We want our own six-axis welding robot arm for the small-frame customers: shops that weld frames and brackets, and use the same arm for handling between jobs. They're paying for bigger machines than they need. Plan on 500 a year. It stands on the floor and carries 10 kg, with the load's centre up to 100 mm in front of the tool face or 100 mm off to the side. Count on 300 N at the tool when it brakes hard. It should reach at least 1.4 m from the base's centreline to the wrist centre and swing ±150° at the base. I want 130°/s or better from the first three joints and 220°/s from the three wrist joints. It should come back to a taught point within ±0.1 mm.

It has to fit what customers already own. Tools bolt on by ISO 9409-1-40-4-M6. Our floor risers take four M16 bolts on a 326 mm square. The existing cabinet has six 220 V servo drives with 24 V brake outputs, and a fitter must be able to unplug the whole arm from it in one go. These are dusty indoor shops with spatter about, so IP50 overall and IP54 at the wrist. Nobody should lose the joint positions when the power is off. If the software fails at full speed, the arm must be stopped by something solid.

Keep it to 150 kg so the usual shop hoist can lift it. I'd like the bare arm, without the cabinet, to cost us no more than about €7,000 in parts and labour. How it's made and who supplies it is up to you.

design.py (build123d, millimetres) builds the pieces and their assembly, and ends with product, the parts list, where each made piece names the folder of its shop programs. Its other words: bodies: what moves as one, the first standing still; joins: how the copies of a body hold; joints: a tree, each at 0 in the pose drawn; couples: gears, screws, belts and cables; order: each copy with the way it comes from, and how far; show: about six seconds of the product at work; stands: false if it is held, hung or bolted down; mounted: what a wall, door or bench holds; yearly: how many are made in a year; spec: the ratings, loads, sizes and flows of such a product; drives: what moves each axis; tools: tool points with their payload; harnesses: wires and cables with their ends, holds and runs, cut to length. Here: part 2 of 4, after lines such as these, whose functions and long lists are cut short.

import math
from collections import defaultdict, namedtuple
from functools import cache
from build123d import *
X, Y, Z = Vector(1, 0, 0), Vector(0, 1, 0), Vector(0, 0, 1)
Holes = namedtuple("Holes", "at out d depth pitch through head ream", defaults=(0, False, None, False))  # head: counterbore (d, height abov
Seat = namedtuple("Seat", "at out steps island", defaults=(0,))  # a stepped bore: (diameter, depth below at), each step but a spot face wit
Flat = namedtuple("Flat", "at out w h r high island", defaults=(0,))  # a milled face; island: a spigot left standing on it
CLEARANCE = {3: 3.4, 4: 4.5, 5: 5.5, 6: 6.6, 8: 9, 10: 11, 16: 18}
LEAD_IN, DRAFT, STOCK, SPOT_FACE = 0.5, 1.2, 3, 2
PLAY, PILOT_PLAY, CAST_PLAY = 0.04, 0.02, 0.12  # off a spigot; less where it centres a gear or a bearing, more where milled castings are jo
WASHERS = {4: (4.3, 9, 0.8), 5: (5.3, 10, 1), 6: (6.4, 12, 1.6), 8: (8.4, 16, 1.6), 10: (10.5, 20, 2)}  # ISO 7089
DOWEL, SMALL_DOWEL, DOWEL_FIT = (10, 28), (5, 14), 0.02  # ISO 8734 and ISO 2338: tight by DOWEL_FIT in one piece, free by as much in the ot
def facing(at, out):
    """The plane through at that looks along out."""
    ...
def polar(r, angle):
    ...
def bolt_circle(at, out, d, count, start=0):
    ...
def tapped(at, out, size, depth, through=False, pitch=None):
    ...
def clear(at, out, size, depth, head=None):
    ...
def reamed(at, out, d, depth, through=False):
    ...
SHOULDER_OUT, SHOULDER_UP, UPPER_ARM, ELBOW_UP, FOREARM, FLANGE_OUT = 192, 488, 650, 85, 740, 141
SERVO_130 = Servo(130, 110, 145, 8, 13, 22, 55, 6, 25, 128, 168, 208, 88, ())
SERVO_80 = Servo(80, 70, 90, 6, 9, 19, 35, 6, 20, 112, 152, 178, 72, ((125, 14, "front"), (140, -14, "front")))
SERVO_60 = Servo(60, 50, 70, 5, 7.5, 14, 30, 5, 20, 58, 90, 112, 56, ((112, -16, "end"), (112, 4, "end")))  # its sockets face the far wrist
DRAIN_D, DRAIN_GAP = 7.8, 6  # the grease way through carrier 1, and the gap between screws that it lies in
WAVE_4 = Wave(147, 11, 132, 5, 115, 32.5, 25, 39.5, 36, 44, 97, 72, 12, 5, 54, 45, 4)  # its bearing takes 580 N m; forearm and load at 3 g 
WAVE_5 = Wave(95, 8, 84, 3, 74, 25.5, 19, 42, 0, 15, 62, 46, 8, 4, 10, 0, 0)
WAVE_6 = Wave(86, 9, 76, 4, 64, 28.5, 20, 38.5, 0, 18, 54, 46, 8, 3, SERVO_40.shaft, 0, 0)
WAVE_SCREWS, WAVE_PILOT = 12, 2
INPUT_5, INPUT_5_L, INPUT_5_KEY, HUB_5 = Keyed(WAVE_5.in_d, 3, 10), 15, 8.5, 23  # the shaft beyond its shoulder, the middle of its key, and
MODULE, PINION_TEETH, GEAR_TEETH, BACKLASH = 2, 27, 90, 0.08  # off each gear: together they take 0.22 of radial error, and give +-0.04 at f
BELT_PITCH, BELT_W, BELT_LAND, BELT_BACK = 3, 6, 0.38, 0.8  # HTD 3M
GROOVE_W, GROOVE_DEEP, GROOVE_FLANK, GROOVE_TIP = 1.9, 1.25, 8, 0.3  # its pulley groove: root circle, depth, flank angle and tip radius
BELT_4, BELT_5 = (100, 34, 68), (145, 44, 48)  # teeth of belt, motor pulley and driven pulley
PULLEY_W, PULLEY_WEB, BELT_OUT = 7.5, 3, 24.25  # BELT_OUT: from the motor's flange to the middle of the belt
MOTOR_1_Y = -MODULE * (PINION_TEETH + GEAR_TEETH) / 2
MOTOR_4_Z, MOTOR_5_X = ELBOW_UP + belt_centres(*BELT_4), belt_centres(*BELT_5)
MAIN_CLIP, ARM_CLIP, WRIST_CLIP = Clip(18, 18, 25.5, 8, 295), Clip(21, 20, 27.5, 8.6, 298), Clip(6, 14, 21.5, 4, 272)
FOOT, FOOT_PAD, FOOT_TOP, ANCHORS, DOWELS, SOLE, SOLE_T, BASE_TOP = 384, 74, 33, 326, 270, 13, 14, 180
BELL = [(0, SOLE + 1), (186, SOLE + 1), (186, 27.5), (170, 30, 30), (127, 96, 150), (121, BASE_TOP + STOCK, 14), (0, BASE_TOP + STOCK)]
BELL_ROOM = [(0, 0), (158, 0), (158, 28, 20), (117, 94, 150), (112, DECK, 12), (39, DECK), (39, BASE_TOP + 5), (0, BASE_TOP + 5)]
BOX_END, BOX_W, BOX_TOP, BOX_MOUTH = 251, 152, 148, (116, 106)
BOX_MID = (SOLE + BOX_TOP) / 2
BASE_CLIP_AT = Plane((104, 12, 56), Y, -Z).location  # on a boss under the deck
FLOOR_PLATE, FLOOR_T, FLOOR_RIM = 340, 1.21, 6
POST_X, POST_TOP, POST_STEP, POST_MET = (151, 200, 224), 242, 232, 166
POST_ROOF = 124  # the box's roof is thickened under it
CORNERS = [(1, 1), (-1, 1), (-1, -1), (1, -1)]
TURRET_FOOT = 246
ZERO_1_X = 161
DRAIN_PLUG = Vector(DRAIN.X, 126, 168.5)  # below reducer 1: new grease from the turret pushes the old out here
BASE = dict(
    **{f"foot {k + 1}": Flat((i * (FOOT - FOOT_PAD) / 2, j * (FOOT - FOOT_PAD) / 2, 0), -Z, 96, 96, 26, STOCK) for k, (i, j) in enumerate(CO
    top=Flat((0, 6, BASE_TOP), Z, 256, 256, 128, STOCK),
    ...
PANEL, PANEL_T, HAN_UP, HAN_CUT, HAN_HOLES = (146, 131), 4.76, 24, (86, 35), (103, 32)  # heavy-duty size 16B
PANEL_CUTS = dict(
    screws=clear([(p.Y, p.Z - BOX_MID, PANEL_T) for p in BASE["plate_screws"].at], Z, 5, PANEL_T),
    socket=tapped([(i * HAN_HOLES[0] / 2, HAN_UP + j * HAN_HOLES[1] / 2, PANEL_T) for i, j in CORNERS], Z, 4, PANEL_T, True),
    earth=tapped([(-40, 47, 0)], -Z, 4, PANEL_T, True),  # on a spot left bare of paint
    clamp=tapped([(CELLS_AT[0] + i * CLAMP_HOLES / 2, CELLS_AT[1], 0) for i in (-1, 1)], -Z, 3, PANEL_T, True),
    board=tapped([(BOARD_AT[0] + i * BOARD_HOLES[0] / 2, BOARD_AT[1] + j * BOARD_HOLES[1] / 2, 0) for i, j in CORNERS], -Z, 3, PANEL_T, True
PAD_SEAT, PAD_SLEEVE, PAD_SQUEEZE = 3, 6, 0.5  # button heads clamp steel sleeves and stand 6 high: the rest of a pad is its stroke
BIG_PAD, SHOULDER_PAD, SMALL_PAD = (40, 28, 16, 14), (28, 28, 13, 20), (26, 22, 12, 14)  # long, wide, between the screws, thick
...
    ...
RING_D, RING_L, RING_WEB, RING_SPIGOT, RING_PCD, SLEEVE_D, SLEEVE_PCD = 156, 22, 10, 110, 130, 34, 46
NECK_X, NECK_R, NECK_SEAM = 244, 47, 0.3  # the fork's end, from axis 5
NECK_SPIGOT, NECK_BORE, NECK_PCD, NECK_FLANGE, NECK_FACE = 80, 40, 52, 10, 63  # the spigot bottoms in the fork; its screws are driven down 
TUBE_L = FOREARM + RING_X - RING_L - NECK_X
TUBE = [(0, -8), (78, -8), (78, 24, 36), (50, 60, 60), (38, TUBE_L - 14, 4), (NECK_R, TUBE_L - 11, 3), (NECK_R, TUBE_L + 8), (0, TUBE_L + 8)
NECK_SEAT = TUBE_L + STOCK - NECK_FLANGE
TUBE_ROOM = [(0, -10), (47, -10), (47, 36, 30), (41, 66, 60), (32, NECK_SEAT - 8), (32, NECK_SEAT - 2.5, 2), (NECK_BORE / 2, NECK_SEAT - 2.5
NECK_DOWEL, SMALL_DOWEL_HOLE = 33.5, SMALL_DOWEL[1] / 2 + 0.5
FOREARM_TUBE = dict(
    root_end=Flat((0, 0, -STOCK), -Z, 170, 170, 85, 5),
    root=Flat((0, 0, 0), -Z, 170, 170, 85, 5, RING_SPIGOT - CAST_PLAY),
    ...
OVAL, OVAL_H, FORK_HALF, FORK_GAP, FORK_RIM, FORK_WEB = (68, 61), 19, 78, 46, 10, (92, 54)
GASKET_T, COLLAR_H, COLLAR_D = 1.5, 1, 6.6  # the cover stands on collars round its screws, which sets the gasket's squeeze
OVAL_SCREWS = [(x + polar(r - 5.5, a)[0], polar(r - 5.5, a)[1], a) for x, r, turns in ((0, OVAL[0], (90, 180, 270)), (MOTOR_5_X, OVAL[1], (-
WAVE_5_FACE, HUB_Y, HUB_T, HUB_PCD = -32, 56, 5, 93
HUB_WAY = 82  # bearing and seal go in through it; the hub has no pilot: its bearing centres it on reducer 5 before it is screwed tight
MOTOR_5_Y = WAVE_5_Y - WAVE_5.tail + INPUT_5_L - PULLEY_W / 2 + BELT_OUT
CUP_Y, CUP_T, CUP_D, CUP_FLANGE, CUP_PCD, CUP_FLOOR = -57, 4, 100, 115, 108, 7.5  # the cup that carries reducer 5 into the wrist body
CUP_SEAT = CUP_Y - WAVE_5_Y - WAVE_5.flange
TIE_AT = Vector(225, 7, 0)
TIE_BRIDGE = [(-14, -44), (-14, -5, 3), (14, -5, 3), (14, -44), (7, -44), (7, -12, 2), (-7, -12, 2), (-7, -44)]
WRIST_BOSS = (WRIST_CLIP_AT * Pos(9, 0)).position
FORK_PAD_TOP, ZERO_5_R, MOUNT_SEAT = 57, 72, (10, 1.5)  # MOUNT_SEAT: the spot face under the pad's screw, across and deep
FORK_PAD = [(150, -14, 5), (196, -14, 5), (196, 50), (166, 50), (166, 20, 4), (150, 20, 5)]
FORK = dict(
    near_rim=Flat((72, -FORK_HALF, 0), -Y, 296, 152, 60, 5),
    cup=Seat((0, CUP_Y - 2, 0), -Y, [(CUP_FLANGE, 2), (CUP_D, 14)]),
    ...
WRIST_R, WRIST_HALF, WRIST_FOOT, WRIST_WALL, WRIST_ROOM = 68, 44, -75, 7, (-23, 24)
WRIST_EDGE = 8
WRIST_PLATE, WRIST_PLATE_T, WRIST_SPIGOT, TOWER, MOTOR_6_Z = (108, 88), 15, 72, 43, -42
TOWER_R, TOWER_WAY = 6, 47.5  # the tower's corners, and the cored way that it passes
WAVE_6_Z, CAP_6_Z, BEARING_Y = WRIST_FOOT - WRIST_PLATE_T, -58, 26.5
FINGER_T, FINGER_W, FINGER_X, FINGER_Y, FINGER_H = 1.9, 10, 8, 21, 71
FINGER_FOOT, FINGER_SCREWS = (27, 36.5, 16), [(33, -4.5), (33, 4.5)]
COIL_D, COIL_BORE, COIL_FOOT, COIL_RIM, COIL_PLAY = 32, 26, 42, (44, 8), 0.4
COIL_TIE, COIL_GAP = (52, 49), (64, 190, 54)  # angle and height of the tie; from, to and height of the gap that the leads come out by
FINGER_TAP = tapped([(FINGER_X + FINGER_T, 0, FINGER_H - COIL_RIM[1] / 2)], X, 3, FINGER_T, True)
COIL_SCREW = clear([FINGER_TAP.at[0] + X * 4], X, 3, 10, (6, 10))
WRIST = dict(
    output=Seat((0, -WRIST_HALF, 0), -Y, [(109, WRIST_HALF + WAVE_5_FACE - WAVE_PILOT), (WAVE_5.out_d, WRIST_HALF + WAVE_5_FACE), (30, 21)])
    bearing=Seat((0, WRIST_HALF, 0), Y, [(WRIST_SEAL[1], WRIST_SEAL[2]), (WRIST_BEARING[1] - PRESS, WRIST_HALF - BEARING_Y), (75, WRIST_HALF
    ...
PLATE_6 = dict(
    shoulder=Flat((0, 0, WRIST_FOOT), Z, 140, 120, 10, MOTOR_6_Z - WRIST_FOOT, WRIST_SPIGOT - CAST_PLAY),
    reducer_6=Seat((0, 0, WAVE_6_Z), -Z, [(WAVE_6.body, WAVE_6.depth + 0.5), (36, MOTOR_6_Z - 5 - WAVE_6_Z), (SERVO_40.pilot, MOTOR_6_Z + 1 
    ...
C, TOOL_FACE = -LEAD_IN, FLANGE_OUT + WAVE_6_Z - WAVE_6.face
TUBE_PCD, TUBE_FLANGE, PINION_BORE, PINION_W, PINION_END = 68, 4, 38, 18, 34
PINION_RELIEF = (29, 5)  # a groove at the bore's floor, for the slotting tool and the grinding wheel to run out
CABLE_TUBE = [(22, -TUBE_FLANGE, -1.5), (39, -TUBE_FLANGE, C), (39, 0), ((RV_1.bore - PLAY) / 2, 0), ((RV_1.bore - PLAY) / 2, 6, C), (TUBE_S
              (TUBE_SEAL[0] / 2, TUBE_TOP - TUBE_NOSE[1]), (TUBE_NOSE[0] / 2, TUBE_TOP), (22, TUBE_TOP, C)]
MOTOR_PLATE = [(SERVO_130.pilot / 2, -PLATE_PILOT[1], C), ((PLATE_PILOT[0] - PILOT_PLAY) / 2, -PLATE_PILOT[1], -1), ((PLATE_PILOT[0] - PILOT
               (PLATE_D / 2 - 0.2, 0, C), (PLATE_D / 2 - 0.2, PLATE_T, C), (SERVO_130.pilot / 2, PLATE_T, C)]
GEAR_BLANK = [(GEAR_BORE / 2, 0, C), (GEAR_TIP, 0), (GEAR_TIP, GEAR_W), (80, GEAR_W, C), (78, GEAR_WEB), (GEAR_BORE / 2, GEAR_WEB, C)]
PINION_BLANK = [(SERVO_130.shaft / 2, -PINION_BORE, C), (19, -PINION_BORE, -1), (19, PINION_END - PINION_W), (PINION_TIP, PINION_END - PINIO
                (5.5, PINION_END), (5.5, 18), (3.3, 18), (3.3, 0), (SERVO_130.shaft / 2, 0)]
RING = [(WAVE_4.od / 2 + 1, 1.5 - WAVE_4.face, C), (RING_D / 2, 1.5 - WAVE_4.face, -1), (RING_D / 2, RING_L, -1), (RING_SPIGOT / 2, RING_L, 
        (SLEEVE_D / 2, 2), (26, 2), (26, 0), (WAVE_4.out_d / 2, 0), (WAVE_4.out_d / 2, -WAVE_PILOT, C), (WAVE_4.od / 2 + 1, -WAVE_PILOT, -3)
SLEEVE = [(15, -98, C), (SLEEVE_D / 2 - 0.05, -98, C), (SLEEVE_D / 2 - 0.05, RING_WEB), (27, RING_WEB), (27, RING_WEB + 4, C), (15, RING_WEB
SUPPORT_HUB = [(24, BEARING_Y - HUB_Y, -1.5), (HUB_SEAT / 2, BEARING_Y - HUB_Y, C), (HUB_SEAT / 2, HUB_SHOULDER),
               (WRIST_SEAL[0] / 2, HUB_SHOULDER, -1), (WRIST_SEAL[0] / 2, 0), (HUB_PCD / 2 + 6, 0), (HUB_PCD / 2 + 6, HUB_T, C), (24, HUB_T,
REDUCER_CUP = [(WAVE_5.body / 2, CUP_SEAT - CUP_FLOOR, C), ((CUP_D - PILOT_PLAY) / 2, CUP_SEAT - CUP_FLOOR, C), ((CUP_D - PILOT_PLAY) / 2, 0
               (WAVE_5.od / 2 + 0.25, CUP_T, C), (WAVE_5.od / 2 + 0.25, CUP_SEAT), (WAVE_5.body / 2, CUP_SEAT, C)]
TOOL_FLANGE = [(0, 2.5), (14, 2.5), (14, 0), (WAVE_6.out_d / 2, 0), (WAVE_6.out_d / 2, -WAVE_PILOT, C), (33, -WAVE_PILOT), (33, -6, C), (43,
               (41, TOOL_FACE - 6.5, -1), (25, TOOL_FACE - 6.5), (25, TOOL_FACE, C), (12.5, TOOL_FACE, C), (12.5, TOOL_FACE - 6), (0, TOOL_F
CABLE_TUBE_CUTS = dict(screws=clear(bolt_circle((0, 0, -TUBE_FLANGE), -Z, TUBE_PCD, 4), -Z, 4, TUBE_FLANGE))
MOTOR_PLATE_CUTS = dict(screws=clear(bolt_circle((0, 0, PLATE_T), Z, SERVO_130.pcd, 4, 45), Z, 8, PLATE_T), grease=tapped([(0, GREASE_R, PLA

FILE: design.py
GEAR_CUTS = dict(screws=clear(bolt_circle((0, 0, GEAR_WEB), Z, GEAR_PCD, 6), Z, 5, GEAR_WEB))
RING_CUTS = dict(screws=clear(bolt_circle((0, 0, RING_WEB), Z, WAVE_4.out_pcd, WAVE_4.out_count, 15), Z, WAVE_4.out_screw, RING_WEB),
                 dowel=reamed([(RING_PCD / 2, 0, RING_L)], Z, SMALL_DOWEL[0] - DOWEL_FIT, SMALL_DOWEL_HOLE),
                 sleeve=tapped(bolt_circle((0, 0, RING_WEB), Z, SLEEVE_PCD, 3), Z, 3, RING_WEB, True),
                 tube=tapped(bolt_circle((0, 0, RING_L), Z, RING_PCD, 6, 30), Z, 6, 17),
                 zero=Holes([Vector(-RING_D / 2, 0, -19)], -X, 2, 1))  # the dot that meets the zero plate's notch
SLEEVE_CUTS = dict(screws=clear(bolt_circle((0, 0, RING_WEB + 4), Z, SLEEVE_PCD, 3), Z, 3, 4))
HUB_CUTS = dict(screws=clear(bolt_circle((0, 0, HUB_T), Z, HUB_PCD, 6, 30), Z, 4, HUB_T))
CUP_CUTS = dict(screws=clear(bolt_circle((0, 0, CUP_T), Z, CUP_PCD, WAVE_SCREWS, 15), Z, 3, CUP_T),
                reducer=tapped(bolt_circle((0, 0, CUP_SEAT), Z, WAVE_5.pcd, WAVE_SCREWS), Z, 3, CUP_FLOOR, True))
FLANGE_CUTS = dict(screws=clear(bolt_circle((0, 0, 13), Z, WAVE_6.out_pcd, WAVE_6.out_count, 22.5), Z, 3, 13, (6, TOOL_FACE - 13)),  # heads no higher than the 50 mm edge's foot
                   tool=tapped(bolt_circle((0, 0, TOOL_FACE), Z, 40, 4, 45), Z, 6, 10),
                   dowel=reamed([(20, 0, TOOL_FACE)], Z, 6 + DOWEL_FIT / 2, 10),  # open, for the tool's own pin
                   zero=Holes([Vector(0, -43, -2)], -Y, 2, 1))  # the dot that meets the zero plate's notch


def pitch_radius(teeth):
    return teeth * BELT_PITCH / (2 * math.pi)


def tip_radius(teeth):
    return round(pitch_radius(teeth) - BELT_LAND, 2)


TIP_4, TIP_5, SKIRT_4, TOP_4 = tip_radius(BELT_4[2]), tip_radius(BELT_5[2]), PULLEY_WEB - PULLEY_W, PULLEY_WEB + HUB_4
ROLL_PULLEY = [(WAVE_4.bore / 2, 0), (WAVE_4.in_d / 2, 0), (WAVE_4.in_d / 2, SKIRT_4, C), (TIP_4 - 2, SKIRT_4, C), (TIP_4 - 2, TOP_4 - PULLEY_W), (TIP_4, TOP_4 - PULLEY_W), (TIP_4, TOP_4),
               (WAVE_4.in_d / 2 + 0.5, TOP_4, C), (WAVE_4.in_d / 2 + 0.5, PULLEY_WEB), (WAVE_4.bore / 2, PULLEY_WEB)]
PITCH_PULLEY = [(INPUT_5.shaft / 2, 0, C), (TIP_5, 0), (TIP_5, PULLEY_W), (HUB_5 / 2, PULLEY_W), (HUB_5 / 2, INPUT_5_L, C), (INPUT_5.shaft / 2, INPUT_5_L, C)]
ROLL_PULLEY_CUTS = dict(screws=clear(bolt_circle((0, 0, 0), -Z, WAVE_4.in_pcd, 6, 30), -Z, WAVE_4.in_screw, PULLEY_WEB))
PITCH_PULLEY_CUTS = dict(set_screw=tapped([(HUB_5 / 2, 0, 11)], X, 4, (HUB_5 - INPUT_5.shaft) / 2, True))


# ================================================================ modelling helpers
UP, CUT = (Align.CENTER, Align.CENTER, Align.MIN), Mode.SUBTRACT


def outline(corners):
    """A face inside corners (x, y, size): a positive size rounds the corner, a negative one chamfers it."""
    spots, edges, ends = [Vector(c[0], c[1]) for c in corners], [], []
    for k, corner in enumerate(corners):
        here, size = spots[k], corner[2] if len(corner) > 2 else 0
        back, on = (spots[k - 1] - here).normalized(), (spots[(k + 1) % len(spots)] - here).normalized()
        half = math.radians(back.get_angle(on)) / 2
        reach = size / math.tan(half) if size > 0 else -size
        ends.append((here + back * reach, here + on * reach, here + (back + on).normalized() * (size / math.sin(half) - size) if size > 0 else None))
    for k, (start, end, middle) in enumerate(ends):
        if (start - ends[k - 1][1]).length > 1e-5:
            edges.append(Edge.make_line(ends[k - 1][1], start))
        if (end - start).length > 1e-5:
            edges.append(Edge.make_line(start, end) if middle is None else Edge.make_three_point_arc(start, middle, end))
    return Face(Wire(edges))


def rect(w, h, r=0, at=(0, 0)):
    return [(at[0] + i * w / 2, at[1] + j * h / 2, r) for i, j in CORNERS]


def arc(centre, r, start, end):
    """Corners that run round a circle from one angle to another."""
    step = (end - start) / 3
    return [(centre[0] + x, centre[1] + y, r) for x, y in (polar(r / math.cos(math.radians(step / 2)), start + (k + 0.5) * step) for k in range(3))]


def sector(inner, outer, start, end):
    """Corners of a piece of a ring."""
    return [polar(outer, start), *arc((0, 0), outer, start, end), polar(outer, end), polar(inner, end), *arc((0, 0), inner, end, start), polar(inner, start)]


def teardrop(r1, centre, r2, origin=(0, 0), waist=0):
    """Corners of the hull of two circles; with a waist, each flank is drawn in by that angle."""
    dx, dy = centre[0] - origin[0], centre[1] - origin[1]
    way, spread = math.degrees(math.atan2(dy, dx)), math.degrees(math.acos((r1 - r2) / math.hypot(dx, dy)))

    def hollow(hand):
        (a, b), (c, d) = polar(1, way + hand * (spread - waist)), polar(1, way + hand * (spread + waist))
        far, across = r2 + c * dx + d * dy, a * d - b * c
        return [(origin[0] + (r1 * d - far * b) / across, origin[1] + (far * a - r1 * c) / across, 300)] if waist else []

    return arc(origin, r1, way + spread - waist, way + 360 - spread + waist) + hollow(-1) + arc(centre, r2, way - spread - waist, way + spread + waist) + hollow(1)


def side(y):
    """A sketch plane with the piece's x and z; it looks toward -y."""
    return Plane.XZ.offset(-y)


def turned(profile, at=(0, 0, 0), along=Z):
    """A profile of (radius, height) revolved."""
    return Solid.revolve(Plane.XZ * outline(profile), 360, Axis.Z).transform_shape(facing(at, along).reverse_transform)


def prism(corners, plane, height, slope=0, edge=0):
    """An outline extruded from a plane, with draft and a rounded far edge."""
    way = plane.z_dir * math.copysign(1, height)
    solid = Solid.extrude(plane * outline(corners), way * abs(height))
    if slope:
        solid = solid.draft([f for f in solid.faces() if abs(f.normal_at().dot(way)) < 0.5], Plane(plane.origin, z_dir=way), slope)
    return solid.fillet(edge, solid.faces().sort_by(Axis(plane.origin, way))[-1].edges()) if edge else solid


def parted(corners, plane, up, down, edge=0):
    """An outline drafted both ways from a parting plane."""
    return prism(corners, plane, up, DRAFT, edge).fuse(prism(corners, plane, -down, DRAFT, edge))


def blended(body, other, r):
    """Two solids joined, with a fillet along their meeting line."""
    joined = body.fuse(other)
    return joined.fillet(r, new_edges(body, other, combined=joined))


def drafted_end(solid, at, out, pull=Y):
    """A solid trimmed at one end, with draft both ways from the parting."""
    fall = 200 * math.tan(math.radians(DRAFT))
    return solid.cut(prism([(0, 0), (-fall, -200), (80, -200), (80, 200), (-fall, 200)], Plane(at, out, out.cross(pull)).offset(-300), 600))


def ring(bore, d, low, high):
    return [(bore / 2, low), (d / 2, low), (d / 2, high), (bore / 2, high)]


def cutters(feature):
    """What the machine takes away for one feature."""
    if isinstance(feature, Flat):
        plane = facing(feature.at, feature.out)
        disc = feature.w == feature.h == 2 * feature.r
        room = Solid.make_cylinder(feature.r, feature.high + 0.5, plane) if disc else prism(rect(feature.w, feature.h, feature.r), plane, feature.high + 0.5)
        return [room.cut(Solid.make_cylinder(feature.island / 2, feature.high + 1, plane)) if feature.island else room]
    if isinstance(feature, Seat):
        profile, top = [], 0
        for d, depth in feature.steps:
            profile += [(d / 2 + LEAD_IN, -top), (d / 2, -top - LEAD_IN)] * (depth > SPOT_FACE) + [(d / 2, -depth)]
            top = depth
        return [turned([(feature.island / 2, 0.5), (profile[0][0], 0.5), *profile, (feature.island / 2, -top)], feature.at, feature.out)]
    r, depth = feature.d / 2, feature.depth + 0.5 * feature.through
    profile = [(0, feature.head[1] + 0.5), (feature.head[0] / 2, feature.head[1] + 0.5), (feature.head[0] / 2, 0), (r, 0)] if feature.head else [(0, 0.5), (r, 0.5)]
    profile += [(r, -depth)]
    if feature.pitch and not feature.through:  # the tap drill runs on by two pitches
        core, depth = r - feature.pitch / 2, depth + 2 * feature.pitch
        profile += [(core, -feature.depth), (core, -depth)]
    hole = turned(profile + [(0, -depth)])
    return [hole.moved(facing(p, feature.out).location) for p in feature.at]


def machine(features):
    """Cuts a piece's faces and seats, then its holes."""
    for feature in features.values():
        if not isinstance(feature, Holes):
            add(cutters(feature), mode=CUT)
    add([tool for feature in features.values() if isinstance(feature, Holes) for tool in cutters(feature)], mode=CUT)


def plain_holes(at, out, d, depth):
    add([Solid.make_cylinder(d / 2, depth, Plane(p, z_dir=-out)) for p in at], mode=CUT)


def lead_in(d, at, out):
    """Chamfers the end of a spigot."""
    add(turned([(d / 2 - LEAD_IN, 0), (d / 2 + LEAD_IN, -2 * LEAD_IN), (d / 2 + LEAD_IN, 0)], at, out), mode=CUT)


def keyway_top(motor):
    return motor.shaft / 2 + {3: 1.4, 5: 2.3, 6: 2.8}[motor.key]  # DIN 6885


def keyway(motor, low, high):
    add(prism(rect(keyway_top(motor), motor.key, at=(keyway_top(motor) / 2, 0)), Plane.XY.offset(low), high - low), mode=CUT)


def tooth_gaps(teeth, low, high):
    """The gaps of an involute spur gear, 20 degrees, with a tooth on +x."""
    pitch = MODULE * teeth / 2
    base, root = pitch * math.cos(math.radians(20)), pitch - 1.25 * MODULE

    def flank(r, hand):
        roll = [math.acos(min(base / v, 1)) for v in (r, pitch)]
        half = (math.pi * MODULE / 2 + BACKLASH) / (2 * pitch) + math.tan(roll[0]) - roll[0] - math.tan(roll[1]) + roll[1]
        return Vector(*polar(r, hand * math.degrees(half)), low)

    foot, tip = max(base, root), pitch + 1.2 * MODULE
    edges = [Edge.make_line(flank(r, -1), flank(r, 1)) for r in (root, tip)]
    for hand in (-1, 1):
        edges.append(Edge.make_three_point_arc(flank(foot, hand), flank(pitch, hand), flank(tip, hand)))
        if foot > root:
            edges.append(Edge.make_line(flank(root, hand), flank(foot, hand)))
    gap = Solid.extrude(Face(Wire(edges)), Z * (high - low))
    return [gap.moved(Rot(0, 0, 360 * (k + 0.5) / teeth)) for k in range(teeth)]


def groove_side(teeth):
    """One side of the pulley groove on +x: where the root arc meets the flank, the flank the tip arc, that arc's centre, and where it meets the land."""
    root, out, up = Vector(tip_radius(teeth) - GROOVE_DEEP + GROOVE_W / 2, 0), Vector(*polar(1, 90 + GROOVE_FLANK)), Vector(*polar(1, GROOVE_FLANK))
    start = root + out * (GROOVE_W / 2 + GROOVE_TIP)
    centre = start + up * (math.sqrt((tip_radius(teeth) - GROOVE_TIP) ** 2 - start.dot(out) ** 2) - start.dot(up))
    return root + out * GROOVE_W / 2, centre - out * GROOVE_TIP, centre, centre.normalized() * tip_radius(teeth)


def belt_grooves(teeth, low, high):
    foot, flank, _, land = groove_side(teeth)
    with BuildLine() as form:
        RadiusArc((tip_radius(teeth) - GROOVE_DEEP, 0), foot, GROOVE_W / 2)
        Line(foot, flank)
        RadiusArc(flank, land, -GROOVE_TIP)
        Polyline(land, land + X, (land.X + 1, 0))
        mirror(about=Plane.XZ)
    groove = Solid.extrude(Face(form.wire()), Z * (high - low))
    return [groove.moved(Pos(0, 0, low) * Rot(0, 0, 360 * k / teeth)) for k in range(teeth)]


# ================================================================ castings: the skin with its stock, the cored room, then the machining
def post_half(x):
    """Half the post's width at its foot: with its draft, the flank lies in the face of the pad."""
    turn, rise = math.radians(180 - POST_MET), TURRET_FOOT - STOP_1_H + STOP_1_PAD[1] - BOX_TOP
    return x * math.tan(turn) - (STOP_1_W / 2 + BIG_PAD[3] - rise * math.tan(math.radians(DRAFT))) / math.cos(turn)


@cache
def base_skin():
    sole = Plane.XY.offset(SOLE)
    with BuildPart() as skin:
        add(prism(rect(FOOT - 1, FOOT - 1, 34), sole, SOLE_T, DRAFT))
        foot = parted([(FOOT / 2, FOOT / 2, 32), (FOOT / 2 - FOOT_PAD, FOOT / 2, 4), (FOOT / 2 - FOOT_PAD, FOOT / 2 - FOOT_PAD, 16), (FOOT / 2, FOOT / 2 - FOOT_PAD, 4)],
                      sole, FOOT_TOP - SOLE, SOLE + STOCK)
        add([foot.rotate(Axis.Z, 90 * k) for k in range(4)])
        box = rect(BOX_END + 30, BOX_W, at=(BOX_END / 2 + 15, 0))
        add(blended(turned(BELL).rotate(Axis.Z, 180), prism(box, sole.offset(1), BOX_TOP - SOLE - 1, DRAFT, 10), 10))
        add(prism(box, sole, 1))
        add(prism([(BOX_END + 6, 0), (BOX_END + 40, 0), (BOX_END + 40, BASE_TOP), (BOX_END + 2, BASE_TOP)], side(BOX_W), 2 * BOX_W), mode=CUT)
        add(prism([(x, hand * post_half(x), 4) for hand in (-1, 1) for x in POST_X[::-2 * hand]], Plane.XY.offset(BOX_TOP), POST_TOP - BOX_TOP, DRAFT, 1))  # the fixed stop of axis 1
        fillet(skin.edges().filter_by(lambda e: abs(e.center().Z - BOX_TOP) < 0.01 and POST_X[0] - 1 < e.center().X < POST_X[2] + 1 and abs(e.center().Y) < post_half(POST_X[2])), 12)
        add(prism([(POST_X[1], POST_STEP, 2), (BOX_END, POST_STEP), (BOX_END, POST_TOP + 1), (POST_X[1] - 0.5, POST_TOP + 1)], side(BOX_W / 2), BOX_W), mode=CUT)
        add(prism(rect(30, 30, 6, (DRAIN_PLUG.X, DRAIN_PLUG.Y - 10)), Plane.XY.offset(70), BASE_TOP + STOCK - 70, DRAFT))  # the drain's boss
    return skin.part


@cache
def base_room():
    with BuildPart() as room:
        add(turned(BELL_ROOM))
        add(prism(rect(*BOX_MOUTH, 8), facing((60, 0, BOX_MID), X), BOX_END - 50)
            .cut(prism([(50, POST_ROOF), (POST_X[2] - 8, POST_ROOF, 10), (BOX_END - 8, BOX_TOP), (50, BOX_TOP)], side(BOX_W / 2), BOX_W)))
        add(prism(rect(40, 20, 6, (9, 0)), Plane(BASE_CLIP_AT), -110), mode=CUT)
    return room.part


@cache
def make_base():
    with BuildPart() as base:
        add(base_skin())
        add(base_room(), mode=CUT)
        machine(BASE)
        add(turned([(0, 0), (DRAIN_D / 2, 0), (0, 0.3 * DRAIN_D)], DRAIN_PLUG - Y * BASE["drain_run"].depth, -Y), mode=CUT)  # the drill's point
    return base.part


@cache
def turret_skin():
    with BuildPart() as skin:
        add(prism(APRON, side(0), 90, DRAFT))
        add(prism(APRON_EDGE, Plane.YZ, -400), mode=CUT)
        add(prism(APRON, side(0), -30, DRAFT))
        drum = blended(turned(DRUM), turned(BULGE, (0, MOTOR_1_Y, 0)), 4)
        for x in (-LUG_X, LUG_X):  # transport lugs
            drum = blended(drum, parted(rect(*LUG_SIZE, 6, (x, LUG_Z)), side(0), LUG_OUT, LUG_OUT), 3)
        add(drafted_end(drum, (0, 0, TURRET_FOOT - 6), -Z))
        add(parted(rect(40, 11, 3, (ZERO_1_X - 10, TURRET_FOOT + 6.5)), side(0), 10, 10))  # the nib for the zero pin
        add(blended(turned(CHEEK, SHOULDER, Y), parted(rect(*TAIL_LUG[2:], 3, TAIL_LUG[:2]), side(0), 3, TAIL_LUG_Y), 6))
        add(parted(NECK, side(0), 9, CHEEK_FAR - 2, 5))
        add(parted(HAUNCH, side(0), 64, 64) & prism(HAUNCH_FLARE, Plane.YZ, -200))
        add(parted(STOP_2_BOSS, side(0), 4, CHEEK_FAR + STOCK))
        add(parted(rect(TABLE_W + 4, TABLE_TOP + 10 - TABLE_UNDER, 0, (0, (TABLE_TOP + TABLE_UNDER) / 2 + 1)), side(0), TABLE_NEAR + 1, TABLE_FAR + 1)
            & prism([(i * x, y, r) for i in (1, -1) for x, y, r in TABLE_SIDE[::i]], Plane.XY.offset(TURRET_FOOT), 200))
        add(parted(rect(TABLE_W, 24, 0, (0, TABLE_UNDER - 4)), side(0), 104, TABLE_FAR))
        add(prism(rect(85, 34, 0, (0, TABLE_UNDER - 8)), side(0), -MOTOR_1_Y, DRAFT))
    return skin.part


@cache
def turret_room():
    """Gear chamber, pinion well and cable well"""
    with BuildPart() as room:
        add(turned([(0, 230), (92, 230), (92, 271, 2), (100, 271, 4), (100, 306, 10), (54, 308, 4), (50, GEAR_ROOF, 2), (31, GEAR_ROOF), (31, 329), (42, 333, 4), (42, 380), (0, 380)]))
        add(turned([(0, 274), (31, 274, 3), (31, 336, 4), (52, 346, 4), (52, 380), (0, 380)], (0, MOTOR_1_Y, 0)))
    return room.part


@cache
def turret_pockets():
    """The recesses on both faces of the cheek, which the pattern draws by itself"""
    return [turned([(0, 4), (91, 4), (92, RV_2_Y + STOCK), (108, RV_2_Y + STOCK), (109, CHEEK_FAR + 4), (0, CHEEK_FAR + 4)], SHOULDER, Y),
            turned([(0, 5), (46.2, 5), (46, 0), (47, -17), (53, -17), (54, CHEEK_NEAR - 1), (0, CHEEK_NEAR - 1)], SHOULDER, Y)]


LUG_HOLES = {name: tapped([(x, s * LUG_OUT, LUG_Z) for x in (-LUG_X, LUG_X)], Y * s, 10, 18) for name, s in (("near_lugs", -1), ("far_lugs", 1))}


@cache
def make_turret():
    with BuildPart() as turret:
        add(turret_skin())
        for room in (turret_room(), *turret_pockets()):
            add(room, mode=CUT)
        machine(TURRET | LUG_HOLES)
    return turret.part


def arm_outline(inset):
    right = [(x - inset, z, r) for x, z, r in ARM_SIDE]
    low, high = ARM_ENDS[0] - inset, ARM_ENDS[1] - inset
    leave = math.degrees(math.atan2(right[0][1], right[0][0]) - math.acos(low / math.hypot(*right[0][:2])))
    x, z = right[-1][0], right[-1][1] - UPPER_ARM
    meet = math.degrees(math.atan2(z, x) + math.acos(high / math.hypot(x, z)))
    return arc((0, 0), low, -180 - leave, leave) + right + arc((0, UPPER_ARM), high, meet, 180 - meet) + [(-x, z, r) for x, z, r in right[::-1]]


@cache
def arm_skin():
    with BuildPart() as skin:
        beam = parted(arm_outline(0), side(ARM_MID), ARM_MID - ARM_NEAR, ARM_FAR - ARM_MID, ARM_EDGE)
        add(blended(blended(beam, turned(HUB_2, (0, 0, 0), Y), 12), turned(HUB_3, (0, 0, UPPER_ARM), Y), 12))
        add(parted(rect(30, 12, 0, (0, GATE_PAD + 3)), side(ARM_MID), 9, 9))  # the gate
        add(prism(STOP_3_PAD, side(ARM_MID - 8), ARM_MID - 8 - STOP_3_Y, DRAFT))
        add([parted(ear, side(ARM_MID), ARM_MID - EAR_Y, 4).rotate(Axis.Y, -angle) for angle, ear in ARM_EARS])
        add(parted(ZERO_3_LUG, side(ARM_MID), ARM_MID - STOP_3_Y, 4).translate(Z * UPPER_ARM))
        add([prism(rect(48, 24, 6, (8, z)), side(ARM_FAR - 1), ARM_FAR - 1 - CLIP_Y - STOCK, 3) for z in CLIP_PLACES])
        add(turned([(0, 40), (93, 40), (92, 65), (77, 65), (76.5, CARRIER_2_Y - STOCK), (0, CARRIER_2_Y - STOCK)], (0, 0, 0), Y), mode=CUT)
        add(turned([(0, 53), (64, 53), (63, 71), (51, 71), (50.5, CARRIER_3_Y - STOCK), (0, CARRIER_3_Y - STOCK)], (0, 0, UPPER_ARM), Y), mode=CUT)
    return skin.part

@cache
def arm_room():
    with BuildPart() as room:
        add(parted(arm_outline(ARM_WALL), side(ARM_MID), ARM_MID - ARM_NEAR - ARM_WALL, ARM_FAR - ARM_MID - ARM_WALL, ARM_EDGE - ARM_WALL))
        add(turned(ring(0, 190, ARM_NEAR, CARRIER_3_Y + HUB_WALL + 2), (0, 0, UPPER_ARM), Y), mode=CUT)
        add(prism(rect(84, 50, 10, (31, 540)), side(ARM_NEAR), -24, 3, 4), mode=CUT)  # boss behind the stop's screws and dowels
        add(turned(RIM_FEED, (0, 0, 0), Y), mode=CUT)
        for z, d, floor in zip((0, UPPER_ARM), ARM_MOUTHS, (CARRIER_2_Y, CARRIER_3_Y)):
            add(turned(ring(0, d, floor + HUB_WALL + 2, COVER_Y + STOCK), (0, 0, z), Y))
    return room.part


@cache
def make_upper_arm():
    with BuildPart() as arm:
        add(arm_skin())
        add(arm_room(), mode=CUT)
        machine(ARM)
    return arm.part


@cache
def elbow_skin():
    chest = [(CHEST_FRONT, 20), (CHEST_BACK + 40, 20), (CHEST_BACK + 40, CHEST_TOP), (CHEST_FRONT, CHEST_TOP, 22)]
    with BuildPart() as skin:
        add(drafted_end(parted(chest, side(0), CHEST_HALF, CHEST_HALF, 16), (CHEST_BACK + 4, 0, 0), X))
        for x in CHEST_RIBS:  # mounts for a wire feeder or valves
            add(parted([(x + i * u, z, r) for i in (1, -1) for u, z, r in RIB[::i]], side(0), RIB_HALF, RIB_HALF))
            fillet(skin.edges(Select.NEW), 6)
        for r, face in CHEST_STEPS:
            boss = prism(teardrop(r + CHEST_FLARE, (0, MOTOR_4_Z), r, (0, ELBOW_UP)), Plane.YZ.offset(CHEST_FRONT + 14), face - CHEST_FRONT - 14.5, 0, 5)
            add(drafted_end(boss, (face, 0, 0), -X))
        snout = blended(turned(SNOUT, (0, 0, ELBOW_UP), X), prism(teardrop(BARREL_R, NOSE, NOSE_R), side(0), STOCK - HOOD_Y, DRAFT), 12)
        add(drafted_end(snout, (WAVE_4_X - 4.5, 0, 0), -X))
        add(turned([(0, 0), (BARREL_R, 0), (BARREL_R - 1.5, BARREL_FAR, 4), (0, BARREL_FAR)], (0, 0, 0), Y))
        add(parted(GUSSET, side(0), -GUSSET_Y, 9, 8))
        add(parted(ZERO_3_LUG, side(0), 4, BARREL_FAR))
        add(parted(TAIL, side(0), 100, 4))
        for end, z in TAIL_LUGS:
            add(parted(rect(44, 20, 5, (end - 22, z)), side(0), 96, 3))
        add([prism([(u, hand * v, r) for u, v, r in ELBOW_EAR], side(0), -ELBOW_EAR_Y, DRAFT).rotate(Axis.Y, -a).cut(turned(ELBOW_EAR_RELIEF, (0, 0, 0), Y))
             for a, hand in ELBOW_EARS])
        add(prism(rect(104, 68, 8, (MOTOR_4_X, 165)), side(0), -BELT_PAD_Y - STOCK, DRAFT))  # the pad round the belt window
    return skin.part


@cache
def elbow_room():
    """Rooms of motors 3 and 4, the belt and the cables"""
    wall, inner = MOTOR_4_X - 3, CHEST_HALF - 10
    with BuildPart() as room:
        add(prism(rect(2 * inner, 80, 7, (0, CHEST_TOP - 118)), Plane.YZ.offset(wall), CHEST_BACK - 10 - wall))
        add(turned(ring(0, 2 * BARREL_R - 18, MOTOR_3_Y - 2, 60), (0, 0, 0), Y), mode=CUT)
        add(prism(rect(2 * inner, 88, 8, (0, CHEST_TOP - 54)), Plane.YZ.offset(CHEST_BACK + 6), CHEST_FRONT - CHEST_BACK + 5, 0, 7.5))
        add(prism(rect(SLIDE_FOOT[0], SLIDE_WAY[1] - SLIDE_WAY[0], 4, (MOTOR_4_X + SLIDE_FOOT[0] / 2, MOTOR_4_Z + sum(SLIDE_WAY) / 2)), side(inner), inner - SLIDE_Y + 2), mode=CUT)
        add(prism(teardrop(BARREL_R - ELBOW_WALL, NOSE, NOSE_R - ELBOW_WALL, waist=WAIST), side(HOOD_Y - STOCK), HOOD_Y - STOCK - MOTOR_3_Y + 2, 0, 5)
            .cut(*[turned(ring(0, 14, -10, 100), p, Y) for p in ELBOW["hood"].at]))
        add(turned(ring(0, SERVO_80.pilot - 6, MOTOR_3_Y - 4, 1), (0, 0, 0), Y))
        add(turned([(0, WAVE_4_X - 6), (54, WAVE_4_X - 6), (54, -174), (66, -174, 5), (66, wall - 14, 22), (42, wall - 14), (42, wall + 1), (0, wall + 1)], (0, 0, ELBOW_UP), X))
        add(prism([(-140, 60, 6), (-140, 10, 6), (-62, -48, 6), (-62, 60, 6)], side(MOTOR_3_Y - 2), MOTOR_3_Y - 13 - GUSSET_Y, 0, 5))
        add(turned([(0, -168), (24.5, -168, 3), (24.5, wall), (0, wall)], (0, 0, MOTOR_4_Z), X))
        add(prism([(60, -30), (138, -30, 6), (138, 54), (100, 54), (100, 28, 6), (60, 28)], side(-26), 60))
        add(prism(rect(38, 62, 6, (TAIL_LID_AT[0], 1)), side(-8), 20))
        add(prism(TIE_BRIDGE, facing(ELBOW_TIE + Y * 3.5, -Y), 7), mode=CUT)
    return room.part


@cache
def elbow_pocket():
    return turned([(0, 1), (60, 1, 3), (62, RV_3_Y + STOCK), (77, RV_3_Y + STOCK), (78, BARREL_FAR + 1), (0, BARREL_FAR + 1)], (0, 0, 0), Y)


@cache
def make_elbow_housing():
    with BuildPart() as elbow:
        add(elbow_skin())
        add(elbow_room(), mode=CUT)
        add(elbow_pocket(), mode=CUT)
        machine(ELBOW)
    return elbow.part


@cache
def tube_skin():
    return drafted_end(drafted_end(turned(TUBE), (0, 0, -6.5), -Z), (0, 0, TUBE_L + 6), Z)


@cache
def make_forearm_tube():
    with BuildPart() as tube:
        add(tube_skin())
        add(turned(TUBE_ROOM), mode=CUT)
        add(turned(ring(0, NECK_FACE, NECK_SEAT - 4, NECK_SEAT)), mode=CUT)  # the face under the neck's screw heads
        machine(FOREARM_TUBE)
        lead_in(RING_SPIGOT - CAST_PLAY, (0, 0, -STOCK), -Z)
        lead_in(NECK_SPIGOT - CAST_PLAY, (0, 0, TUBE_L + STOCK), Z)
    return tube.part


def oval(inset=0):
    return teardrop(OVAL[0] - inset, (MOTOR_5_X, 0), OVAL[1] - inset)


@cache
def fork_skin():
    front, high = FORK_WEB
    lean = [(FORK_GAP, 0), (FORK_GAP + 1.6, -80), (FORK_HALF + 2.5, -80), (FORK_HALF + 4.5, 0), (FORK_HALF + 2.5, 80), (FORK_GAP + 1.6, 80)]  # a cheek's draft
    with BuildPart() as skin:
        add(prism(oval(), side(FORK_GAP - 1), -50) & prism(lean, Plane.YZ.offset(-100), 400))
        mirror(about=Plane.XZ)
        add(prism([(front, high, 5), (front - 1.2, 0), (front, -high, 5)] + arc((MOTOR_5_X, 0), high, -90, 90), side(FORK_GAP + 8), 2 * FORK_GAP + 16))
        add(turned([(0, MOTOR_5_X), (NECK_R, MOTOR_5_X), (NECK_R, NECK_X + STOCK), (0, NECK_X + 4.5)], (0, 0, 0), X))
        add(prism(FORK_PAD, Plane.XY.offset(20), FORK_PAD_TOP - 20, DRAFT))
        add(parted(rect(14, 14, 2.5, (5 - ZERO_5_R, -54)), Plane.XY, 15, 15, 2))  # the zero plate's pad
    return skin.part


@cache
def fork_room():
    """Belt pocket, motor room, cable pocket and neck"""
    front, high = FORK_WEB[0] + 8, FORK_WEB[1] - 8
    with BuildPart() as room:
        add(prism(oval(FORK_RIM), side(-FORK_HALF - 6), -25))
        add(prism(oval(FORK_RIM), side(FORK_HALF + 6), FORK_HALF + 4 - HUB_Y))
        add(prism([(front, high, 6), (front, -high, 6)] + arc((MOTOR_5_X, 0), high, -90, 90), side(HUB_Y + 4), HUB_Y - 6 - MOTOR_5_Y))
        add([turned(ring(0, CUP_D - 6, CUP_Y - 4, -FORK_GAP), (0, 0, 0), Y), turned(ring(0, HUB_WAY - 6, FORK_GAP, HUB_Y + 4), (0, 0, 0), Y)])
        add(prism(rect(73, 56, 5, (MOTOR_5_X + 4, 0)), side(-FORK_GAP + 4), 20))
        add(turned([(0, MOTOR_5_X), (33, MOTOR_5_X), (33, NECK_X - 24, 6), (NECK_BORE / 2, NECK_X - 19, 4), (NECK_BORE / 2, NECK_X + 6), (0, NECK_X + 6)], (0, 0, 0), X))
        add(prism(TIE_BRIDGE, facing(TIE_AT + Y * 3.5, -Y), 7), mode=CUT)
        add(prism(rect(14, 26, 5), facing(WRIST_BOSS + Y * 2, -Y), 20), mode=CUT)
    return room.part


@cache
def make_fork():
    with BuildPart() as fork:
        add(fork_skin())
        add(fork_room(), mode=CUT)
        machine(FORK)
    return fork.part


@cache
def wrist_skin():
    x, z = WRIST_PLATE[0] / 2, WRIST_FOOT - 3.5
    meet = math.degrees(math.atan2(z, x) + math.acos(WRIST_R / math.hypot(x, z)))
    with BuildPart() as skin:
        add(parted([(x, z)] + arc((0, 0), WRIST_R, meet, 180 - meet) + [(-x, z)], side(0), WRIST_HALF, WRIST_HALF))
        fillet([e for e in skin.edges() if abs(e.center().Y) > WRIST_HALF - 0.01 and e.center().Z > WRIST_FOOT], WRIST_EDGE)
    return skin.part


@cache
def wrist_room():
    with BuildPart() as room:
        add(turned([(0, -46), (51, -46), (51, -37), (12, -37), (12, WRIST_ROOM[0]), (WRIST_R - WRIST_WALL, WRIST_ROOM[0], 3), (WRIST_R - WRIST_WALL, WRIST_ROOM[1], 3),
                    (35, WRIST_ROOM[1]), (35, 46), (0, 46)], (0, 0, 0), Y))
        add(prism(rect(40, 18, 3, (49, 0)), side(WRIST_ROOM[1]), 15, 0, 2), mode=CUT)  # the finger's boss
        add(prism(rect(TOWER_WAY, TOWER_WAY, 7), Plane.XY.offset(WRIST_FOOT - 5), 40))
    return room.part


@cache
def make_wrist_body():
    with BuildPart() as wrist:
        add(wrist_skin())
        add(wrist_room(), mode=CUT)
        machine(WRIST)
    return wrist.part


# ================================================================ mouldings: the rim lies on z = 0
def moulded(outer, inner, screws, floor, height):
    """The outside of a cover with its screw notches and holes, and the room inside it."""
    def notch(r, low):
        slot = prism(arc((0, 0), r, 90, 270) + [(20, -r), (20, r)], Plane.XY.offset(low), height + 2 - low, -1)
        return [slot.moved(Pos(x, y) * Rot(0, 0, a)) for x, y, a in screws]

    holes = [turned([(0, -1), (2.2, -1), (2.4, floor + 1), (0, floor + 1)], (x, y, 0)) for x, y, _ in screws]
    return outer.cut(*notch(4.2, floor)).cut(*holes), inner.cut(*notch(6.6, -1))


def pan(corners, inner, height, edge, screws, floor):
    return moulded(prism(corners, Plane.XY, height, 2, edge), prism(inner, Plane.XY, height - SHELL, 2, edge - SHELL), screws, floor, height)


def hood_body(wall):
    """Pear-shaped sections: drafted sides, then a broad facet up to the flat face."""
    def section(z, share):
        back, nose = (r - 2.5 - wall - z / 36 - (facet - wall / 2) * share for r, facet in zip((BARREL_R, NOSE_R), HOOD_FACET))
        return (Pos(0, 0, z - wall * share) * outline(teardrop(back, NOSE, nose, waist=WAIST * (1 + share)))).outer_wire()

    return Solid.make_loft([section(*row) for row in HOOD_ROWS])


@cache
def hood_forms():
    inside = hood_body(SHELL)
    outer, room = moulded(hood_body(0), inside, HOOD_SCREWS, HOOD_FLOOR, HOOD_H)
    corners = [e for e in new_edges(inside, combined=room) if e.geom_type == GeomType.BSPLINE and e.center().Z > HOOD_FLOOR]
    return outer, room.solid().fillet(HOOD_COVE, corners)


@cache
def wrist_cover_forms():
    outer, inner = pan(oval(), oval(SHELL), OVAL_H, 12, OVAL_SCREWS, OVAL_FLOOR)
    return outer.fuse(*[turned([(2.2, 0), (2.25, -COLLAR_H), (COLLAR_D / 2 - 0.05, -COLLAR_H), (COLLAR_D / 2, 0)], (x, y, 0)) for x, y, _ in OVAL_SCREWS]), inner


@cache
def elbow_lid_forms():
    return pan(rect(*CHEST_LID, 16), rect(CHEST_LID[0] - 2 * SHELL, CHEST_LID[1] - 2 * SHELL, 16 - SHELL), LID_H, 5, CHEST_LID_SCREWS, LID_FLOOR)


@cache
def tail_lid_forms():
    return pan(rect(*TAIL_LID, 14), rect(TAIL_LID[0] - 2 * SHELL, TAIL_LID[1] - 2 * SHELL, 14 - SHELL), LID_H, 5, TAIL_LID_SCREWS, LID_FLOOR)


def shell(forms):
    with BuildPart() as cover:
        add(forms[0])
        add(forms[1], mode=CUT)
    return cover.part


@cache
def make_hood():
    return shell(hood_forms())


@cache
def make_wrist_cover():
    return shell(wrist_cover_forms())


@cache
def make_elbow_lid():
    return shell(elbow_lid_forms())


@cache
def make_tail_lid():
    return shell(tail_lid_forms())


def stop_pad(size):
    with BuildPart() as pad:
        add(prism(rect(*size[:2], 2), Plane.XY, size[3], 1, 1))
        with Locations((0, 0, size[3])), GridLocations(size[2], 0, 2, 1):
            CounterBoreHole(PAD_SLEEVE / 2, WASHERS[4][1] / 2 + 0.2, size[3] - PAD_SEAT - PAD_SQUEEZE)
    return pad.part


@cache
def make_large_pad():
    return stop_pad(BIG_PAD)


@cache
def make_shoulder_pad():
    return stop_pad(SHOULDER_PAD)


@cache
def make_small_pad():
    return stop_pad(SMALL_PAD)


# ================================================================ turned and milled pieces
def lathe_piece(profile, cuts):
    with BuildPart() as piece:
        revolve(Plane.XZ * outline(profile), Axis.Z)
        if cuts:
            machine(cuts)
    return piece.part


@cache
def make_cable_tube():
    return lathe_piece(CABLE_TUBE, CABLE_TUBE_CUTS)


@cache
def make_motor_plate():
    return lathe_piece(MOTOR_PLATE, MOTOR_PLATE_CUTS)


@cache
def make_forearm_ring():
    return lathe_piece(RING, RING_CUTS)


@cache
def make_cable_sleeve():
    return lathe_piece(SLEEVE, SLEEVE_CUTS)


@cache
def make_support_hub():
    return lathe_piece(SUPPORT_HUB, HUB_CUTS)


@cache
def make_reducer_cup():
    return lathe_piece(REDUCER_CUP, CUP_CUTS)


@cache
def make_tool_flange():
    return lathe_piece(TOOL_FLANGE, FLANGE_CUTS)


@cache
def make_centre_gear():
    with BuildPart() as gear:
        add(lathe_piece(GEAR_BLANK, GEAR_CUTS))
        add(tooth_gaps(GEAR_TEETH, -1, GEAR_W + 1), mode=CUT)
    return gear.part


@cache
def make_pinion():
    """The motor shaft's end seats on z = 0."""
    with BuildPart() as pinion:
        add(lathe_piece(PINION_BLANK, None))
        add(tooth_gaps(PINION_TEETH, PINION_END - PINION_W - 1, PINION_END + 1), mode=CUT)
        add(turned(ring(0, PINION_RELIEF[0], -PINION_RELIEF[1], 0)), mode=CUT)
        keyway(SERVO_130, -PINION_BORE, -1)
    return pinion.part


@cache
def make_roll_pulley():
    with BuildPart() as pulley:
        add(lathe_piece(ROLL_PULLEY, ROLL_PULLEY_CUTS))
        add(belt_grooves(BELT_4[2], TOP_4 - PULLEY_W, TOP_4), mode=CUT)
    return pulley.part


@cache
def make_pitch_pulley():
    """It seats on the shoulder of the reducer's input shaft at z = 0."""
    with BuildPart() as pulley:
        add(lathe_piece(PITCH_PULLEY, PITCH_PULLEY_CUTS))
        add(belt_grooves(BELT_5[2], 0, PULLEY_W), mode=CUT)
        keyway(INPUT_5, 0, INPUT_5_L)
    return pulley.part


@cache
def make_wrist_plate():
    with BuildPart() as plate:
        with BuildSketch(Plane.XY.offset(WAVE_6_Z)):
            RectangleRounded(*WRIST_PLATE, WRIST_EDGE)
        extrude(amount=WRIST_PLATE_T)
        add(turned([(0, WRIST_FOOT), ((WRIST_SPIGOT - CAST_PLAY) / 2, WRIST_FOOT), ((WRIST_SPIGOT - CAST_PLAY) / 2, CAP_6_Z, C), (0, CAP_6_Z)]))
        with BuildSketch(Plane.XY.offset(CAP_6_Z)):  # the tower that carries motor 6
            RectangleRounded(TOWER, TOWER, TOWER_R)
        extrude(amount=MOTOR_6_Z - CAP_6_Z)
        machine(PLATE_6)
    return plate.part


SLIDE = [(SLIDE_W / 2, 0), (SLIDE_W / 2, SLIDE_T), (-SLIDE_Y, SLIDE_T), (-SLIDE_Y, -SLIDE_FOOT[0]), (SLIDE_FOOT[1] - SLIDE_Y, -SLIDE_FOOT[0]), (SLIDE_FOOT[1] - SLIDE_Y, 0)]  # y, z
SLIDE_CUTS = dict(pilot=Seat((0, 0, 0), -Z, [(SERVO_60.pilot, SLIDE_T + 0.5)]),
                  motor=tapped(bolt_circle((0, 0, 0), -Z, SERVO_60.pcd, 4, 45), -Z, 5, SLIDE_T, True),
                  foot=tapped([(-up, -SLIDE_Y, -back) for back, up in SLIDE_SCREWS], -Y, 5, SLIDE_FOOT[1], True))


@cache
def make_motor_slide():
    """Motor 4 seats on z = 0"""
    with BuildPart() as slide:
        extrude(Plane.YZ * outline(SLIDE), SLIDE_W / 2, both=True)
        machine(SLIDE_CUTS)
    return slide.part


@cache
def make_turret_stop():
    with BuildPart() as stop:
        with BuildSketch() as plan:
            add(outline(sector(*STOP_1_FOOT)))
            with Locations((-(STOP_1_END + STOP_1_R) / 2, 0)):
                RectangleRounded(STOP_1_END - STOP_1_R, STOP_1_W, 1)
            fillet(plan.vertices().sort_by_distance((-STOP_1_FOOT[1], 0, 0))[:2], 10)
        extrude(amount=STOP_1_H)
        machine(STOP_1)
    return stop.part


def arc_stop(r, wide, high, cuts):
    with BuildPart() as stop:
        extrude(outline(sector(r - wide / 2, r + wide / 2, -45, 45)), high, Z)
        for end in (cuts["pads"], cuts["far_pads"]):
            split(bisect_by=Plane(end.at[0], z_dir=-end.out))
        machine(cuts)
    return stop.part


@cache
def make_shoulder_stop():
    return arc_stop(STOP_2_R, STOP_2_W, STOP_2_H, STOP_2)


@cache
def make_elbow_stop():
    return arc_stop(STOP_3_R, STOP_3_W, STOP_3_H, STOP_3)


# ================================================================ sheet pieces and the board
def round_cover(d, t=COVER_T, rim=COVER_RIM):
    with BuildPart() as cover:
        with BuildSketch():
            Circle(d / 2)
            with PolarLocations(d / 2 - rim, 6):
                Circle(CLEARANCE[4] / 2, mode=CUT)
        extrude(amount=t)
    return cover.part


@cache
def make_shoulder_cover():
    return round_cover(ARM_COVERS[0])


@cache
def make_elbow_cover():
    return round_cover(ARM_COVERS[1])


@cache
def make_floor_plate():
    return round_cover(FLOOR_PLATE, FLOOR_T, FLOOR_RIM)


@cache
def make_belt_cover():
    with BuildPart() as cover:
        with BuildSketch():
            RectangleRounded(*BELT_COVER, 7)
            with GridLocations(*BELT_COVER_HOLES, 2, 2):
                Circle(CLEARANCE[4] / 2, mode=CUT)
        extrude(amount=COVER_T)
    return cover.part


@cache
def make_tie_finger():
    t, (near, far, wide) = FINGER_T, FINGER_FOOT
    section = [(near, 0), (near, t), (FINGER_X + t, t, t), (FINGER_X + t, FINGER_H), (FINGER_X, FINGER_H), (FINGER_X, 0, 2 * t)]
    with BuildPart() as finger:
        add(prism(rect(far - near, wide, 2, ((near + far) / 2, 0)), Plane.XY, t))
        add(prism(section, side(FINGER_W / 2), FINGER_W))
        with Locations(*FINGER_SCREWS):
            Hole(CLEARANCE[3] / 2)
        add(cutters(FINGER_TAP), mode=CUT)
    return finger.part

@cache
def make_lead_drum():
    """In the finger's frame; it slides onto the finger once motor 6 is plugged in"""
    rim, thick = COIL_RIM
    with BuildPart() as drum:
        add(turned([(0, COIL_FOOT), (COIL_D / 2, COIL_FOOT, 1), (COIL_D / 2, FINGER_H - thick, 1), (rim / 2, FINGER_H - thick, 1), (rim / 2, FINGER_H, C), (0, FINGER_H)]))
        with BuildSketch(Plane.XY.offset(FINGER_H)):
            Circle(COIL_BORE / 2)
            split(bisect_by=Plane.YZ.offset(FINGER_X - 2.5), keep=Keep.BOTTOM)
            with Locations((FINGER_X + (FINGER_T - COIL_PLAY) / 2, 0)):
                Rectangle(FINGER_T + COIL_PLAY, FINGER_W + COIL_PLAY)
        extrude(amount=COIL_FOOT - FINGER_H, mode=CUT)
        add(prism(sector(COIL_BORE / 2 - 1, rim / 2, *COIL_GAP[:2]), Plane.XY, COIL_GAP[2]), mode=CUT)
        add(prism(rect(3.5, 2), facing((0, 0, COIL_GAP[2]), X), rim / 2).rotate(Axis.Z, COIL_TIE[0]), mode=CUT)  # the tie's slot
        add(cutters(COIL_SCREW), mode=CUT)
    return drum.part


@cache
def make_wrist_gasket():
    with BuildPart() as gasket:
        with BuildSketch():
            add(outline(oval()))
            add(outline(oval(FORK_RIM + 1)), mode=CUT)
            with Locations(*[(x, y) for x, y, _ in OVAL_SCREWS]):
                Circle(COLLAR_D / 2 + 0.1, mode=CUT)
        extrude(amount=GASKET_T)
    return gasket.part


@cache
def make_dust_plug():
    """Closes the cable well; it is slit, to go round the bundle."""
    d, bore, t = DUST_PLUG
    with BuildPart() as plug:
        with BuildSketch():
            Circle(d / 2)
            Circle(bore / 2, mode=CUT)
            Rectangle(d, 0.5, align=(Align.MIN, Align.CENTER), mode=CUT)
        extrude(amount=t)
    return plug.part


@cache
def make_connector_plate():
    with BuildPart() as plate:
        with BuildSketch():
            RectangleRounded(*PANEL, 8)
            with Locations((0, HAN_UP)):
                RectangleRounded(*HAN_CUT, 2, mode=CUT)
        extrude(amount=PANEL_T)
        machine(PANEL_CUTS)
    return plate.part


TENSIONER_CUTS = dict(motor=tapped(bolt_circle((0, 0, TENSIONER_T), Z, SERVO_60.pcd, 4, 45), Z, 5, TENSIONER_T, True),
                      pilot=Seat((0, 0, TENSIONER_T), Z, [(SERVO_60.pilot, TENSIONER_T + 0.5)]))


@cache
def make_tension_plate():
    with BuildPart() as plate:
        with BuildSketch():
            RectangleRounded(*TENSIONER, 10)
            with GridLocations(2 * TENSIONER_SLOTS[0], 2 * TENSIONER_SLOTS[1], 2, 2):
                SlotCenterToCenter(2 * SLOT_TRAVEL, 4.8, mode=CUT)
        extrude(amount=TENSIONER_T)
        machine(TENSIONER_CUTS)
    return plate.part


@cache
def make_zero_plate():
    with BuildPart() as plate:
        with BuildSketch():
            RectangleRounded(*ZERO_PLATE, 1)
            with GridLocations(ZERO_HOLES, 0, 2, 1):
                Circle(CLEARANCE[3] / 2, mode=CUT)
            with Locations((0, ZERO_PLATE[1] / 2)):  # the notch that the joint's zero is read by
                Rectangle(3, 3, rotation=45, mode=CUT)
        extrude(amount=ZERO_T)
    return plate.part


MAIN_CLIP_AT = Plane((BRACKET_X[0], 0, CLIP_UP[0]), Y, X).location
LOOP_CLIP_AT = Plane((LOOP_CLIP_X, BRACKET_Y[2], CLIP_UP[1]), X, Y).location * Rot(0, 0, LOOP_CLIP_TILT)
WING_X, BACK_Y = (BRACKET_X[0] - BRACKET_T, BRACKET_X[1] + BRACKET_T), BRACKET_Y[1] + BRACKET_T  # the box's outside
BOX_GLANDS = {"power 1": (POWER_GLAND, (WING_X[1], -26, 120), X), "encoder 1": (ENCODER_GLAND, (WING_X[1], 12, 122), X),
              "power 2": (POWER_GLAND, (WING_X[0], -28, 64), -X), "encoder 2": (ENCODER_GLAND, (WING_X[0], -32, 34), -X), "arm": (CONDUIT_GLAND, (45, BACK_Y, 79), Y)}
BRACKET_CUTS = dict(screws=clear([(p.X, p.Y, BRACKET_T) for p in TURRET["bracket"].at], Z, 6, BRACKET_T),
                    main=clear([(MAIN_CLIP_AT * Pos(MAIN_CLIP.screw, 0, -BRACKET_T)).position], -X, 6, BRACKET_T),
                    loop=clear([(LOOP_CLIP_AT * Pos(ARM_CLIP.screw, 0)).position], Y, 6, BRACKET_T),
                    lip=tapped([(x, BACK_Y, BRACKET_H[0] - CABLE_COVER_LIP / 2 - 1) for x in (4, 50)], Y, 4, BRACKET_T, True),
                    tab=tapped([(WING_X[1], BRACKET_Y[0] + CABLE_COVER_LIP / 2 + 1, CABLE_COVER_LIP / 2)], X, 4, BRACKET_T, True),
                    **{name: Holes([Vector(at)], out, gland.d + 0.3, BRACKET_T, through=True) for name, (gland, at, out) in BOX_GLANDS.items()})
CABLE_COVER_CUTS = {name: clear([p + BRACKET_CUTS[name].out * CABLE_COVER_T for p in BRACKET_CUTS[name].at], BRACKET_CUTS[name].out, 4, CABLE_COVER_T) for name in ("lip", "tab")}


@cache
def make_cable_bracket():
    (left, right), (front, back, far), (tall, low), t = BRACKET_X, BRACKET_Y, BRACKET_H, BRACKET_T
    walls = [(left, front), (left, back, t), (right, back, t), (right, front + BRACKET_NOTCH), (right + t, front + BRACKET_NOTCH), (right + t, BACK_Y, 2 * t), (left - t, BACK_Y, 2 * t), (left - t, front)]
    foot = [(back, low), (back, 0, 2 * t), (far, 0, 2 * t), (far, low), (far - t, low), (far - t, t, t), (BACK_Y, t, t), (BACK_Y, low)]
    with BuildPart() as bracket:
        extrude(outline(walls), tall, Z)
        add(prism(rect(BRACKET_FOOT + 2 * BRACKET_RELIEF[0], 4 * t, at=((left + right) / 2, back)), Plane.XY, BRACKET_RELIEF[1]), mode=CUT)
        add(prism(foot, Plane.YZ.offset((left + right - BRACKET_FOOT) / 2), BRACKET_FOOT))
        fillet(bracket.edges().filter_by(Axis.Y).filter_by_position(Axis.Z, low - 1, low + 1), 8)
        with BuildSketch(Plane.YZ.offset(WING_X[0])):  # room for the cover's bends
            with Locations((back, tall)):
                Rectangle(4 * t, 2 * BRACKET_NOTCH)
            with Locations((front, tall)):
                Rectangle(2 * BRACKET_NOTCH, 2 * BRACKET_NOTCH)
        extrude(amount=WING_X[1] - WING_X[0], mode=CUT)
        machine(BRACKET_CUTS)
    return bracket.part
